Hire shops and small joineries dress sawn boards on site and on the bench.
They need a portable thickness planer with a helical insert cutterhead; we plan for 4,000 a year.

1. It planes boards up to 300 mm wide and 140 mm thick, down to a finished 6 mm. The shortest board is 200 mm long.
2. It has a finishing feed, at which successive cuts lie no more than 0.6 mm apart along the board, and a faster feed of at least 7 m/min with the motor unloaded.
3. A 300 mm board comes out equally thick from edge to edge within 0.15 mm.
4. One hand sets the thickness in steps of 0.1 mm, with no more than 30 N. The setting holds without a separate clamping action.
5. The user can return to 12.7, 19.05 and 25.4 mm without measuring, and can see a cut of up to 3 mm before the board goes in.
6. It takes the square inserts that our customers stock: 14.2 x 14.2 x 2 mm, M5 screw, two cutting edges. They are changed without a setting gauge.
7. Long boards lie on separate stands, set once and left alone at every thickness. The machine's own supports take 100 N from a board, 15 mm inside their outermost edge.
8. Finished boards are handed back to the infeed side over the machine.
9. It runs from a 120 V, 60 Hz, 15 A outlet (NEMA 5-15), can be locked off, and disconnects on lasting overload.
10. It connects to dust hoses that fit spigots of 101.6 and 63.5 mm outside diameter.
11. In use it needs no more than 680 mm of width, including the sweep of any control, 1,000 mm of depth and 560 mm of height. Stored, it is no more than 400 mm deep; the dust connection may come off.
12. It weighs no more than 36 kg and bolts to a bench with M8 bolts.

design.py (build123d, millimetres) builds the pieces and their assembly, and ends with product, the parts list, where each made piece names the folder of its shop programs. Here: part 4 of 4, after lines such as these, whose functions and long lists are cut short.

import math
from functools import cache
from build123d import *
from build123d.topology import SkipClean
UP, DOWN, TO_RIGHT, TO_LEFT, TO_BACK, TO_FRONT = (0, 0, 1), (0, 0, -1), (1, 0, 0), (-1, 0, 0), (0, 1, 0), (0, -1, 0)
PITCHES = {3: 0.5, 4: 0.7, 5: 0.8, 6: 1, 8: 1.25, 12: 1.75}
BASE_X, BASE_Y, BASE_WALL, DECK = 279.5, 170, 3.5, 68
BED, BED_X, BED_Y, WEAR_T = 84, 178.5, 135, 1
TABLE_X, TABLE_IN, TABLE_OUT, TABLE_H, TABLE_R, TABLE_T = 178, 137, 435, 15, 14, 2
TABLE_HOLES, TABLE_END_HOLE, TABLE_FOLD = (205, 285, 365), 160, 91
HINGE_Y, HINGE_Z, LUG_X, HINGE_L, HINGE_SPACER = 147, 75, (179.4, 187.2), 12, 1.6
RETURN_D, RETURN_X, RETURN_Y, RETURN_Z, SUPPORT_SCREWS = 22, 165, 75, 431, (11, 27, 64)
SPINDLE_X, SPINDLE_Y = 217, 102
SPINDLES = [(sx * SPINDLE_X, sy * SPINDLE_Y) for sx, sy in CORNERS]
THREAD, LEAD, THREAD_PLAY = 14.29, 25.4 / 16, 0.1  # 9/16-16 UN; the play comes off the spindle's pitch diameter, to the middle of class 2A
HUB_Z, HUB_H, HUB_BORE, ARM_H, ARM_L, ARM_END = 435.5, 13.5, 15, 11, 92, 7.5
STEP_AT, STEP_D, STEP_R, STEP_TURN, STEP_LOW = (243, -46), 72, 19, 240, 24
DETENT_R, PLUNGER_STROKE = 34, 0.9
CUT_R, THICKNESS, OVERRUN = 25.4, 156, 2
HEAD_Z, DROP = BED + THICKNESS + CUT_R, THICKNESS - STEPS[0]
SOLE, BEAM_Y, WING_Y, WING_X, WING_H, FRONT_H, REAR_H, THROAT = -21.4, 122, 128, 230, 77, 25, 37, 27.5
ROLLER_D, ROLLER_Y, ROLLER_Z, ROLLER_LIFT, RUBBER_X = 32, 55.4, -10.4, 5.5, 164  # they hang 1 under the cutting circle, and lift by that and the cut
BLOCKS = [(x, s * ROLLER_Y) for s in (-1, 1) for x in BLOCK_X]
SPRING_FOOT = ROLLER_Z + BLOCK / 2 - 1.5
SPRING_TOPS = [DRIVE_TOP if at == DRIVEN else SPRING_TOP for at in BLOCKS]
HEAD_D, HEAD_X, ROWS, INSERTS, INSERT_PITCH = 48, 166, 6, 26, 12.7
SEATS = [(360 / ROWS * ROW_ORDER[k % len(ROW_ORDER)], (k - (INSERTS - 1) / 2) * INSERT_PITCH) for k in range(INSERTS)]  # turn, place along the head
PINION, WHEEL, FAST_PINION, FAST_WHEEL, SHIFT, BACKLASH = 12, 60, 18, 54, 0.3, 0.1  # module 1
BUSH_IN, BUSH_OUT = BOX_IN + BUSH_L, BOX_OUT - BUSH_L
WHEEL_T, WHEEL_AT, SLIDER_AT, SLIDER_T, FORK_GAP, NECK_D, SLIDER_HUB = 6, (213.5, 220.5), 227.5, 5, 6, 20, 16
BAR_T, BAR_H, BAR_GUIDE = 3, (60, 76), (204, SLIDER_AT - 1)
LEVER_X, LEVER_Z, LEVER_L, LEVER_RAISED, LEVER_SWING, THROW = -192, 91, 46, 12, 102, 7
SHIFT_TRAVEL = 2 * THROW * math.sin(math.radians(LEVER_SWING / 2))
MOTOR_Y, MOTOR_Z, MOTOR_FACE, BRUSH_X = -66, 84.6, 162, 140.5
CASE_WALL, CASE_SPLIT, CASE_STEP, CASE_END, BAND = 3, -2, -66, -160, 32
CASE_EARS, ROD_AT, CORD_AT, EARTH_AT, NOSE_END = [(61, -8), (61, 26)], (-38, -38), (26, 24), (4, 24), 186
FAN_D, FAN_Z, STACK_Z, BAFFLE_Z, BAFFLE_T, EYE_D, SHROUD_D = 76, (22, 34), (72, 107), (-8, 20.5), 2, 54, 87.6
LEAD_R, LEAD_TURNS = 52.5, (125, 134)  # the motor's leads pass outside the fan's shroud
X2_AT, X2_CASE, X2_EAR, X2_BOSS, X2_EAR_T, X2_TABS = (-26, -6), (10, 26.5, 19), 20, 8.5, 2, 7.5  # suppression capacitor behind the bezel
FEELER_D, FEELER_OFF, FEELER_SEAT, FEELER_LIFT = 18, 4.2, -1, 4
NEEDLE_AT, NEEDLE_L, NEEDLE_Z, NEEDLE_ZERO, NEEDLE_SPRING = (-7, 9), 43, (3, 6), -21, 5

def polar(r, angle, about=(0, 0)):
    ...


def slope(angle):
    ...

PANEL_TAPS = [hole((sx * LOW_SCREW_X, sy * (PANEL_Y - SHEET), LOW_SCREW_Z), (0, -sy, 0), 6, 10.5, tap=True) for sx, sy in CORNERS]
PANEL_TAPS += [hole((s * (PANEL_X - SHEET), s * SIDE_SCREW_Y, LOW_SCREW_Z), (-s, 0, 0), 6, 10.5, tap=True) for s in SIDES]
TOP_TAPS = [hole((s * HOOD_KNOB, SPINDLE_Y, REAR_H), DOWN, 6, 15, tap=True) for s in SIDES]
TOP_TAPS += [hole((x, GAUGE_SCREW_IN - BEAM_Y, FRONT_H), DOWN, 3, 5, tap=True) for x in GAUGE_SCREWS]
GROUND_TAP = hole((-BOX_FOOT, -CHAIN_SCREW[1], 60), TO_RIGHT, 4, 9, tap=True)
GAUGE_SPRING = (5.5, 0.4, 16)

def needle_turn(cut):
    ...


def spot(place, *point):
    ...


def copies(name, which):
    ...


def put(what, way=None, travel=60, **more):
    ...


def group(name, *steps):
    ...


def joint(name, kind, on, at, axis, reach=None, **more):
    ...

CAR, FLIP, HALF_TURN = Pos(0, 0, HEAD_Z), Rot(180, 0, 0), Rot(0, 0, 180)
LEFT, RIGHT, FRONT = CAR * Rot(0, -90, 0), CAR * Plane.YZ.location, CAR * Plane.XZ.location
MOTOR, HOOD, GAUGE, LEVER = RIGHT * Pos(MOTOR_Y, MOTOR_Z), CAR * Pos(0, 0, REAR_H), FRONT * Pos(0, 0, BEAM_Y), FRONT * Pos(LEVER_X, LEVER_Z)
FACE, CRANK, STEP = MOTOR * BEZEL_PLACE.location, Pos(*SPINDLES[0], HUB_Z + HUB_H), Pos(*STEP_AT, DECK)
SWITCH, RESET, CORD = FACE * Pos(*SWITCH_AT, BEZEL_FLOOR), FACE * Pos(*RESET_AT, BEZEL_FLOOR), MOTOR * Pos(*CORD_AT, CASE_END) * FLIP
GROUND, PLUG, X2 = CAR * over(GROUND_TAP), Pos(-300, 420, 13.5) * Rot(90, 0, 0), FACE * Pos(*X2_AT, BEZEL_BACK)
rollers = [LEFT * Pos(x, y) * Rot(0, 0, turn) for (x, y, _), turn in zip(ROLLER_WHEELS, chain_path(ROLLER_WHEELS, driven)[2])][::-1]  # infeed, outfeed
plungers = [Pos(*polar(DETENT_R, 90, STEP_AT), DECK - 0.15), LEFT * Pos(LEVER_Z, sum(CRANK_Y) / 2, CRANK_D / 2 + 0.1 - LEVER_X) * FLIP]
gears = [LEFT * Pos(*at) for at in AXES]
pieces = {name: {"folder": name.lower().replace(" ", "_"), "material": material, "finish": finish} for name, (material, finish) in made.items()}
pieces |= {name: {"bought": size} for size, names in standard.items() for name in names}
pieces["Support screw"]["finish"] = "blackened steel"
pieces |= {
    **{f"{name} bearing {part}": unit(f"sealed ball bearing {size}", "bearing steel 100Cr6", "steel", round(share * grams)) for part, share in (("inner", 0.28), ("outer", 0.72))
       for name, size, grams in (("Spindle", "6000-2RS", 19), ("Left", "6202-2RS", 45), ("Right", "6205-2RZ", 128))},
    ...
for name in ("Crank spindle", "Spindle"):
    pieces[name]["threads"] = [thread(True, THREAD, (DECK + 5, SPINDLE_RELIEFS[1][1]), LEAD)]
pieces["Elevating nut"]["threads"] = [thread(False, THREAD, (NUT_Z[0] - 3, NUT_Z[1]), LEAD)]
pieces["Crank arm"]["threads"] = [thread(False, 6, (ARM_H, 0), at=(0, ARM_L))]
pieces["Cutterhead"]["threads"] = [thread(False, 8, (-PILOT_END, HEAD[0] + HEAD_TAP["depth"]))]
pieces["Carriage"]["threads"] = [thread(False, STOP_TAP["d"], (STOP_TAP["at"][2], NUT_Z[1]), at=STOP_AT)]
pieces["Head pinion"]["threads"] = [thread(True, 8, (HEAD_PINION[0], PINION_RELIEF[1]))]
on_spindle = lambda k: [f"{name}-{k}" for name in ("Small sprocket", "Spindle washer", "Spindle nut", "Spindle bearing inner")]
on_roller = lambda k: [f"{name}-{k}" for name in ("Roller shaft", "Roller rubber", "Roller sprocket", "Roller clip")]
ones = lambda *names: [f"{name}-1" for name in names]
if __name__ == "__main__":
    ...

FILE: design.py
    on_carriage = {
        "Carriage": 1, "Elevating nut": 4, "Stop screw": 1, "Stop nut": 1, "Pointer": 1, "Pointer screw": 2, "Left bearing outer": 1, "Right bearing outer": 1, "Bearing retainer": 1,
        "Retainer screw": 2, "Belt": 1, "Belt guard": 1, "Inner guard": 1, "Guard screw": 2, "Roller spring": 3, "Drive spring": 1, "Retaining plate": 4, "Block screw": 8,
        "Feed chain": 1, "Roller chain": 1, "Chain guard": 1, "Chain guard screw": 2, "Gear plate": 1, "Gear cover": 1, "Dowel": 2, "Plate pin": 2, "Pinion seal": 1, "Fan baffle": 1, "Grommet": 1,
        "Gear bush": 6, "Gearbox screw": 3, "Plunger": [2], "Motor housing": 1, "Switch housing": 1, "Housing insert": 2, "Housing screw": 2, "Motor stator": 1, "Brush cap": 2,
        "Motor screw": 2, "Lock washer": 2, "Motor lock screw": 2, "Pivot rod": 1, "Clip": [3, 4], "Ground terminal": 1, "Ground washer": 1, "Ground screw": 1, "Bezel": 1, "Bezel screw": 4, "Switch body": 1,
        "Overload switch": 1, "Overload nut": 1, "Suppression capacitor": 1, "Capacitor screw": 1, "Strain relief": 1, "Gauge housing": 1, "Gauge screw": 2, "Gauge spring": 1,
    }
    turns = lambda mm: mm * 360 / LEAD
    row = lambda name, k: copies(name, [n for n, (turn, _) in enumerate(SEATS, 1) if turn == SEATS[k][0]])
    outward = lambda k: (0, *polar(1, 90 + SEATS[k][0]))
    wire = lambda colour, *points, d=3.4: {"d": d, "finish": f"{colour} plastic", "through": [["carriage", point] for point in points]}
    tab = lambda sx, sy: spot(SWITCH, sx * 6, sy * 10, -35)
    inlet, field = spot(CORD, 0, 0, -12), lambda turn: [spot(MOTOR, *polar(r, turn), z) for r, z in ((LEAD_R - 8, CASE_STEP), (LEAD_R, CASE_SPLIT), (LEAD_R, FAN_Z[1]), (LEAD_R - 1, STACK_Z[0] - 12), (39, STACK_Z[0] - 5))]
    front, knobs_out, hood_off = (0, -1, 0), {f"hood knob {k}": 17 * 360 for k in (1, 2)}, 480

    product = {
        "name": "Portable 13 in thickness planer",
        "yearly": 4000,
        "pieces": pieces,
        "bodies": {
            "frame": ["Base-1"], "infeed table": ["Table-1"], "outfeed table": ["Table-2"],
            "crank": ones("Crank spindle", "Crank ring") + on_spindle(1),
            **{f"spindle {k}": [f"Spindle-{k - 1}"] + on_spindle(k) for k in (2, 3, 4)},
            "arm": ones("Crank arm", "Knob screw"), "knob": ones("Crank knob", "Knob cap"), "step": ["Step block-1"], "step ball": ["Plunger ball-1"],
            "carriage": [copy for name, which in on_carriage.items() for copy in copies(name, which)],
            "motor": ones("Motor rotor", "Motor pulley", "Pulley set screw"),
            "head": ones("Cutterhead", "Left bearing inner", "Right bearing inner", "Head circlip", "Head pinion", "Pulley key", "Head pulley", "Pulley nut") + copies("Insert", INSERTS) + copies("Insert screw", INSERTS),
            "first gear": ["First shaft-1", "Gear wheel-1"], "second gear": ["Second shaft-1", "Gear wheel-2", "Fast pinion-1"],
            "output": ["Output shaft-1", "Small sprocket-5", "Clip-1"], "sliding gear": ones("Sliding gear", "Fast wheel"), "shift bar": ones("Shift bar", "Shift fork") + copies("Bar pin", 2),
            "speed lever": ones("Speed lever", "Lever shaft", "Lever screw", "Shift crank") + ["Clip-2"], "lever ball": ["Plunger ball-2"],
            "infeed blocks": copies("Bearing block", (1, 2)), "outfeed blocks": copies("Bearing block", (3, 4)),
            "infeed roller": on_roller(1) + ["Roller spacer-1"], "outfeed roller": on_roller(2) + ["Roller sprocket-3"],
            "switch": ["Switch paddle-1"], "feeler": ones("Feeler", "Feeler clip"), "needle": ["Gauge needle-1"],
            "front return": ["Return roller-1"], "rear return": ["Return roller-2"], **{f"hood knob {k}": [f"Hood knob-{k}"] for k in (1, 2)},
            "hood": ones("Dust hood", "Hood trough", "Hose adapter") + copies("Hood screw", 5) + copies("Adapter screw", 2),
        },

        "joins": [  # the knurled brass inserts are set hot, not pressed cold
            *[[f"Clinch nut-{k}", "Right panel-1" if k < 3 else "Left panel-1", "press"] for k in (1, 2, 3, 4)],
            *[[f"{a}-{k}", b, how] for k in (1, 2, 3, 4) for a, b, how in (("Top bush", "Top cover-1", "snap"), ("Elevating nut", "Carriage-1", "press"))],
            *[[f"Gear bush-{k}", "Gear plate-1" if k < 4 else "Gear cover-1", "press"] for k in range(1, 7)],
            *[[f"Plate pin-{k}", "Gear plate-1", "press"] for k in (1, 2)],
            *[[f"Bar pin-{k}", part, "press"] for k in (1, 2) for part in ones("Shift bar", "Shift fork")],
            *[[f"Housing insert-{k}", "Motor housing-1", "press"] for k in (1, 2)],
            *[[f"Roller rubber-{k}", f"Roller shaft-{k}", "overmould"] for k in (1, 2)],
            *[[*ones(a, b), "press"] for a, b in (("Gear wheel", "First shaft"), ("Fast pinion", "Second shaft"),
                                                  ("Fast wheel", "Sliding gear"), ("Pinion seal", "Gear plate"), ("Right bearing inner", "Cutterhead"), ("Left bearing inner", "Cutterhead"))],
            ["Gear wheel-2", "Second shaft-1", "press"], ["Scale-1", "Right panel-1", "glue"],
            ["Knob cap-1", "Crank knob-1", "snap"], ["Switch body-1", "Bezel-1", "snap"], ["Strain relief-1", "Switch housing-1", "snap"], ["Grommet-1", "Switch housing-1", "snap"],
        ],
        "joints": [  # what is set with a tool and locked (the motor's swing on its rod, idlers, pointer, stop screws) stands fixed here
            joint("infeed table", "hinge", "frame", [0, -HINGE_Y, HINGE_Z], TO_LEFT, [0, TABLE_FOLD], holds_by=["Hinge washer-1", "Table-1"]),
            joint("outfeed table", "hinge", "frame", [0, HINGE_Y, HINGE_Z], TO_RIGHT, [0, TABLE_FOLD], holds_by=["Hinge washer-2", "Table-2"], after={**knobs_out, "hood": hood_off}),
            joint("crank", "hinge", "frame", [*SPINDLES[0], DECK], UP, [turns(-OVERRUN), turns(DROP)]),
            *[joint(f"spindle {k}", "hinge", "frame", [*SPINDLES[k - 1], DECK], UP) for k in (2, 3, 4)],
            joint("carriage", "slide", "frame", [*SPINDLES[0], HEAD_Z], UP, [-DROP, OVERRUN]),
            *[joint(name, "screw", "carriage", spot(CAR, *h["at"]), UP, [0, out], pitch=PITCHES[h["d"]], comes_out=True) for (name, out), h in zip(knobs_out.items(), TOP_TAPS)],
            joint("hood", "slide", "carriage", spot(HOOD, 0, SPINDLE_Y, 0), TO_BACK, [0, hood_off], comes_out=True, after=knobs_out, holds_by=["Hood knob-1", "Dust hood-1"]),
            joint("arm", "slide", "crank", spot(CRANK, 0, 0, 0), UP, [0, HUB_BORE + 1], comes_out=True, holds_by=["Crank ring-1", "Crank arm-1"]),
            joint("knob", "hinge", "arm", spot(CRANK, 0, ARM_L, ARM_H), UP),
            joint("step", "hinge", "frame", [*STEP_AT, DECK], UP, holds_by=["Plunger ball-1", "Step block-1"]),
            joint("step ball", "slide", "frame", spot(plungers[0], 0, 0, 0), DOWN, [0, PLUNGER_STROKE]),
            joint("front return", "hinge", "frame", [0, -RETURN_Y, RETURN_Z], TO_RIGHT),
            joint("rear return", "hinge", "frame", [0, RETURN_Y, RETURN_Z], TO_RIGHT),
            joint("motor", "hinge", "carriage", spot(MOTOR, 0, 0, MOTOR_FACE), TO_LEFT),
            joint("head", "hinge", "carriage", [0, 0, HEAD_Z], TO_LEFT),
            *[joint(name, "hinge", "carriage", spot(place, 0, 0, BUSH_IN), TO_LEFT) for name, place in zip(("first gear", "second gear", "output"), gears)],
            joint("sliding gear", "slide", "output", spot(gears[2], 0, 0, SLIDER_AT), TO_LEFT, [0, SHIFT_TRAVEL]),
            joint("speed lever", "hinge", "carriage", spot(LEVER, 0, 0, WING_Y), TO_FRONT, [0, LEVER_SWING], holds_by=["Plunger ball-2", "Shift crank-1"]),
            joint("shift bar", "slide", "carriage", spot(LEFT, sum(BAR_H) / 2, 0, BUSH_IN), TO_LEFT, [0, SHIFT_TRAVEL]),
            joint("lever ball", "slide", "carriage", spot(plungers[1], 0, 0, 0), TO_LEFT, [0, PLUNGER_STROKE]),
            # each block of a roller lifts on its own spring; here the two move as one
            *[joint(f"{end} blocks", "slide", "carriage", spot(place, 0, 0, 0), UP, [0, ROLLER_LIFT], holds_by="load") for end, place in zip(("infeed", "outfeed"), rollers)],
            *[joint(f"{end} roller", "hinge", f"{end} blocks", spot(place, 0, 0, 0), TO_LEFT) for end, place in zip(("infeed", "outfeed"), rollers)],
            joint("switch", "hinge", "carriage", spot(SWITCH, 0, 5, 7), (-1, slope(1), 0), [0, 26], holds_by=["Switch paddle-1", "Switch body-1"]),
            joint("feeler", "slide", "carriage", spot(GAUGE, 0, FEELER_SEAT, FEELER_OFF), UP, [0, FEELER_LIFT], holds_by="load"),
            joint("needle", "hinge", "carriage", spot(GAUGE, *NEEDLE_AT, 4), TO_FRONT, [0, needle_turn(FEELER_LIFT)]),
        ],
        "stops": [{"joint": name, "at": at, "between": pair} for name, at, pair in (
            ("infeed table", 0, ["Table-1", "Table stop screw-1"]), ("outfeed table", 0, ["Table-2", "Table stop screw-2"]),
            ("carriage", -DROP, ["Stop screw-1", "Step block-1"]), ("carriage", OVERRUN, ["Elevating nut-1", "Crank spindle-1"]), ("arm", 0, ["Crank arm-1", "Crank spindle-1"]),
            ("shift bar", 0, ["Shift fork-1", "Gear plate-1"]), ("shift bar", SHIFT_TRAVEL, ["Shift bar-1", "Gear plate-1"]),
            ("infeed blocks", 0, ["Bearing block-1", "Retaining plate-1"]), ("infeed blocks", ROLLER_LIFT, ["Bearing block-1", "Carriage-1"]),
            ("outfeed blocks", 0, ["Bearing block-3", "Retaining plate-3"]), ("outfeed blocks", ROLLER_LIFT, ["Bearing block-3", "Carriage-1"]),
            ("feeler", 0, ["Feeler clip-1", "Gauge housing-1"]), ("feeler", FEELER_LIFT, ["Feeler-1", "Gauge housing-1"]))],
        "loops": [{"type": "slot", "between": ["shift bar", "speed lever"], "at": spot(LEVER, *polar(THROW, 90 - LEVER_SWING / 2), 0), "axis": TO_FRONT, "along": UP}],
        "couples": [
            *[{"follows": f"spindle {k}", "drive": "crank", "ratio": 1, "between": [f"Small sprocket-{k}", "Small sprocket-1"], "belt": "Height chain-1"} for k in (2, 3, 4)],
            *[{"follows": "carriage", "drive": f"spindle {k}", "ratio": -LEAD / 360, "between": [f"Elevating nut-{k}", f"Spindle-{k - 1}"]} for k in (2, 3, 4)],
            {"follows": "carriage", "drive": "crank", "ratio": -LEAD / 360, "between": ["Elevating nut-1", "Crank spindle-1"]},
            {"follows": "head", "drive": "motor", "between": ["Head pulley-1", "Motor pulley-1"], "belt": "Belt-1"},
            {"follows": "first gear", "drive": "head", "ratio": -PINION / WHEEL, "between": ["Gear wheel-1", "Head pinion-1"]},
            {"follows": "second gear", "drive": "first gear", "ratio": -PINION / WHEEL, "between": ["Gear wheel-2", "First shaft-1"]},
            {"follows": "output", "drive": "second gear", "ratio": -FAST_PINION / FAST_WHEEL, "between": ["Fast wheel-1", "Fast pinion-1"]},
            # that is the fast feed; shifted, the sliding gear meshes with the second shaft's own pinion, 12 to 60
            {"follows": "outfeed roller", "drive": "output", "between": ["Roller sprocket-3", "Small sprocket-5"], "belt": "Feed chain-1"},
            {"follows": "infeed roller", "drive": "outfeed roller", "between": ["Roller sprocket-1", "Roller sprocket-2"], "belt": "Roller chain-1"},
        ],
        "followers": [
            {"joint": "step ball", "between": ["Plunger ball-1", "Step block-1"], "toward": -1}, {"joint": "lever ball", "between": ["Plunger ball-2", "Shift crank-1"], "toward": -1},
            {"joint": "needle", "between": ["Gauge needle-1", "Feeler-1"], "toward": -1}, {"joint": "sliding gear", "between": ["Sliding gear-1", "Shift fork-1"], "pushed": True},
        ],
        "springs": [
            *[{"copy": name, "from": ["infeed blocks" if at[1] < 0 else "outfeed blocks", spot(CAR, *at, SPRING_FOOT)], "to": ["carriage", spot(CAR, *at, top)]}
              for name, at, top in zip(("Roller spring-1", "Roller spring-2", "Drive spring-1", "Roller spring-3"), BLOCKS, SPRING_TOPS)],
            {"copy": "Gauge spring-1", "from": ["needle", spot(GAUGE, NEEDLE_SPRING, FRONT_H - GAUGE_SPRING[2], 4.5)], "to": ["carriage", spot(GAUGE, NEEDLE_SPRING, FRONT_H, 4.5)]},
        ],
        "cables": [  # the cores end in insulated push-on receptacles, which are not drawn
            {"d": 9.2, "finish": "black rubber", "through": [["carriage", inlet, TO_LEFT], ["carriage", spot(CORD, 0, 0, 8), TO_LEFT], ["carriage", spot(CAR, -205, 20, 118), TO_BACK],
                                                            ["carriage", spot(CAR, -160, 140, 112), TO_BACK], ["frame", [-280, 290, 60], DOWN], ["frame", spot(PLUG, 0, 0, 46), TO_BACK]]},
            wire("black", inlet, tab(-1, 1)), wire("black", tab(-1, -1), spot(RESET, 0, -9, -43)), wire("black", spot(RESET, 0, 9, -43), *field(LEAD_TURNS[1])),
            wire("white", inlet, tab(1, 1)), wire("white", tab(1, -1), *field(LEAD_TURNS[0])),
            *[wire(colour, *[spot(X2, 0, -s * X2_TABS, -X2_CASE[2] - z) for z in (7, 20 + 3 * s)], spot(SWITCH, s * 6, -10, -43 - 3 * s), tab(s, -1), d=1.8) for colour, s in (("black", -1), ("white", 1))],
            wire("green", inlet, *[spot(MOTOR, *EARTH_AT, CASE_END + z) for z in (12, -6)], *[spot(CAR * Pos(GROUND_TAP["at"]), x, 0, z) for x, z in ((-4, 22), (-0.8, 4))]),
        ],
        "order": [  # the rubber is moulded onto its shaft, not slid on
            *[group(f"{end} roller", put(f"Roller shaft-{k}"), put(f"Roller rubber-{k}", TO_LEFT, 380), put(f"Bearing block-{2 * k - 1}", TO_LEFT), put(f"Bearing block-{2 * k}", TO_RIGHT),
                    put(f"Roller sprocket-{k}", TO_LEFT), put(outer, TO_LEFT), put(f"Roller clip-{k}", [b - a for a, b in zip(spot(rollers[k - 1], 1, 0, 0), spot(rollers[k - 1], 0, 0, 0))], 30))
              for k, end, outer in ((1, "infeed", "Roller spacer-1"), (2, "outfeed", "Roller sprocket-3"))],
            group("head", put("Cutterhead-1"), *[put(row(name, k), outward(k), 40) for name in ("Insert", "Insert screw") for k in range(ROWS)],
                  put(ones("Right bearing inner", "Right bearing outer"), TO_RIGHT), put("Pulley key-1", UP)),
            group("first gear", put("First shaft-1"), put("Gear wheel-1", TO_RIGHT)),
            group("second gear", put("Second shaft-1"), put("Fast pinion-1", TO_RIGHT), put("Gear wheel-2", TO_RIGHT)),
            group("cover", put("Gear cover-1"), put(copies("Gear bush", (4, 5, 6)), TO_RIGHT)),
            group("slider", put("Sliding gear-1"), put("Fast wheel-1", TO_RIGHT), put("Shift fork-1", UP)),
            group("gear plate", put("Gear plate-1"), put(copies("Gear bush", 3) + copies("Dowel", 2) + ["Pinion seal-1"], TO_LEFT), put(copies("Plate pin", 2), TO_RIGHT), put("Shift bar-1", TO_RIGHT, 80),
                  put("Output shaft-1", TO_LEFT, 80), put("Small sprocket-5", TO_RIGHT), put("Clip-1", DOWN, 20)),
            group("controls", put("Bezel-1"), put(ones("Switch body", "Switch paddle"), front), put("Overload switch-1", TO_BACK), put("Overload nut-1", front),
                  put("Suppression capacitor-1", TO_BACK), put("Capacitor screw-1", TO_BACK)),
            group("switch housing", put("Switch housing-1"), put("@controls", front), put(copies("Bezel screw", 4), front), put(ones("Strain relief", "Grommet"), TO_LEFT)),
            group("motor", put("Motor housing-1"), put(copies("Housing insert", 2), TO_LEFT), put(ones("Motor stator", "Motor rotor"), TO_LEFT, 230), put(copies("Motor screw", 2), TO_RIGHT),
                  put("Brush cap-1", TO_BACK), put("Brush cap-2", TO_FRONT), put("Fan baffle-1", TO_LEFT, 90), put("@switch housing", TO_LEFT),
                  put(copies("Housing screw", 2), TO_LEFT, 180), put("Motor pulley-1", TO_RIGHT), put("Pulley set screw-1", TO_BACK)),
            group("gauge", put("Gauge housing-1"), put("Feeler-1", DOWN), put("Feeler clip-1", TO_BACK), put("Gauge needle-1", TO_BACK), put("Gauge spring-1", TO_BACK)),
            group("carriage", put("Carriage-1"), put(copies("Elevating nut", 4), DOWN), put("@head", TO_RIGHT, 440), put(ones("Left bearing inner", "Left bearing outer"), TO_LEFT),
                  put("Head circlip-1", TO_LEFT), put("Bearing retainer-1", TO_LEFT), put(copies("Retainer screw", 2), TO_LEFT), put("Head pulley-1", TO_RIGHT), put("Pulley nut-1", TO_RIGHT),
                  put(copies("Roller spring", 3) + ["Drive spring-1"], DOWN, 80), put("@infeed roller", DOWN), put("@outfeed roller", DOWN), put(copies("Retaining plate", 4), DOWN), put(copies("Block screw", 8), DOWN),
                  put("@gear plate", TO_LEFT, 80), put("Head pinion-1", TO_LEFT, 100), put("@first gear", TO_LEFT), put("@second gear", TO_LEFT), put("@slider", TO_LEFT),
                  put(copies("Bar pin", 2), TO_BACK, 100), put("@cover", TO_LEFT), put(copies("Gearbox screw", 3), TO_LEFT, 100), put("Feed chain-1", in_place="wound"),
                  put("Roller chain-1", in_place="wound"), put("Chain guard-1", DOWN), put(copies("Chain guard screw", 2), DOWN), put("Shift crank-1", UP), put("Lever shaft-1", TO_FRONT, 150),
                  put("Clip-2", UP, 30), put(["Plunger-2", "Plunger ball-2"], TO_LEFT), put("@gauge", TO_FRONT), put(copies("Gauge screw", 2), UP, 90), put("@motor", UP, 120),
                  *[put(name, TO_LEFT, 90) for name in ones("Ground terminal", "Ground washer", "Ground screw")],
                  put("Pivot rod-1", TO_RIGHT, 430), put(copies("Clip", (3, 4)), UP), put(copies("Lock washer", 2), TO_RIGHT), put(copies("Motor lock screw", 2), TO_RIGHT, 90),
                  put("Inner guard-1", TO_RIGHT), put("Belt-1", in_place="wound"), put("Belt guard-1", TO_RIGHT), put(copies("Guard screw", 2), TO_RIGHT), put("Stop nut-1", DOWN), put("Stop screw-1", DOWN),
                  put(["Crank spindle-1"] + copies("Spindle", 3), UP, 380)),
            group("right panel", put("Right panel-1"), put("Clinch nut-1", TO_BACK), put("Clinch nut-2", TO_FRONT), put("Handle-1", TO_RIGHT), put(copies("Handle screw", 4), TO_LEFT), put("Scale-1", TO_FRONT)),
            group("left panel", put("Left panel-1"), put("Clinch nut-3", TO_FRONT), put("Clinch nut-4", TO_BACK), put("Handle-2", TO_LEFT), put(copies("Handle screw", (5, 6, 7, 8)), TO_RIGHT)),
            *[group(f"return {k}", put(f"Return roller-{k}"), put(f"Roller support-{k}", TO_RIGHT), put(f"Roller support-{5 - k}", TO_LEFT)) for k in (1, 2)],
            group("top", put("Top cover-1"), put("@return 1", DOWN), put("@return 2", DOWN), put(copies("Support screw", 12), UP), put(copies("Top bush", 4), UP)),
            group("crank", put("Crank arm-1"), put("Crank knob-1", UP), put("Knob screw-1", UP), put("Knob cap-1", UP)),
            group("hood", put("Dust hood-1"), put("Hood trough-1", DOWN), put(copies("Hood screw", 5), DOWN), put("Hose adapter-1", TO_RIGHT), put("Adapter screw-1", UP), put("Adapter screw-2", DOWN)),
            put("Base-1"), put("Wear plate-1", UP), put(copies("Guide rail", 2), UP), put(copies("Rail screw", 6), UP),
            *[put([f"Spindle bearing inner-{k}", f"Spindle bearing outer-{k}"], UP) for k in (1, 2, 3, 4)], put(copies("Bearing plate", 4), UP), put(copies("Plate screw", 8), UP),
            put(copies("Table stop nut", 4), UP), put(copies("Table stop screw", 4), UP), put("Step block-1", UP), put("Step screw-1", UP), put(["Plunger-1", "Plunger ball-1"], DOWN, 80),
            put("@carriage", UP, 120), *[put(copies(name, 4), DOWN, 80) for name in ("Small sprocket", "Spindle washer", "Spindle nut")],
            put("Height chain-1", in_place="wound"), put(copies("Chain idler", 2), DOWN, 80), put(copies("Idler screw", 2), DOWN, 80),
            put("Table-1", TO_FRONT), put("Table-2", TO_BACK), put(copies("Hinge washer", 4), UP), put(copies("Hinge screw", (1, 2)), TO_RIGHT, 120), put(copies("Hinge screw", (3, 4)), TO_LEFT, 120),
            *[put(copies(name, which), path=[[x, 0, 0], [0, 0, -90]]) for name in ("Hinge spacer", "Hinge spring", "Hinge nut") for which, x in (((1, 2), -12), ((3, 4), 12))],
            put("@right panel", TO_RIGHT, 100), put("@left panel", TO_LEFT, 100), *[put(f"Panel screw-{k}", -Vector(h["along"])) for k, h in enumerate(PANEL_TAPS, 1)],
            put("Pointer-1", TO_FRONT), put(copies("Pointer screw", 2), TO_FRONT), put("Speed lever-1", TO_FRONT), put("Lever screw-1", TO_FRONT),
            put("@hood", path=[[0, 0, 0.5], [0, 220, 0]]), put(copies("Hood knob", 2), UP, 160),
            put("@top", UP, 80), put(copies("Top screw", (1, 4)), TO_FRONT), put(copies("Top screw", (2, 3)), TO_BACK), put("Crank ring-1", UP), put("@crank", UP), put("Plug-1", UP),
        ],
        "show": [
            {"move": {"crank": turns(100)}, "seconds": 2}, {"move": {"feeler": 3}, "seconds": 0.4}, {"move": {"switch": 26}, "seconds": 0.3},
            {"move": {"motor": 48000, "infeed blocks": 4, "outfeed blocks": 1}, "seconds": 3, "steady": True}, {"move": {"switch": 0, "feeler": 0}, "seconds": 0.3},
        ],
        "carries": [{"on": ["Wear plate-1"], "newtons": 1100}],  # both rollers and a heavy board
        "spec": {"volts": 120, "watts": 1800, "size": [None, 2 * TABLE_OUT, 489], "grams": 30000,
                 "loads": [{"joint": "infeed roller", "newton_metres": 5}, {"joint": "outfeed roller", "newton_metres": 3.5},  # where they slip on the board
                           {"on": "Table-1", "newtons": 100, "way": DOWN, "at": [0, 15 - TABLE_OUT, BED]}]},
    }
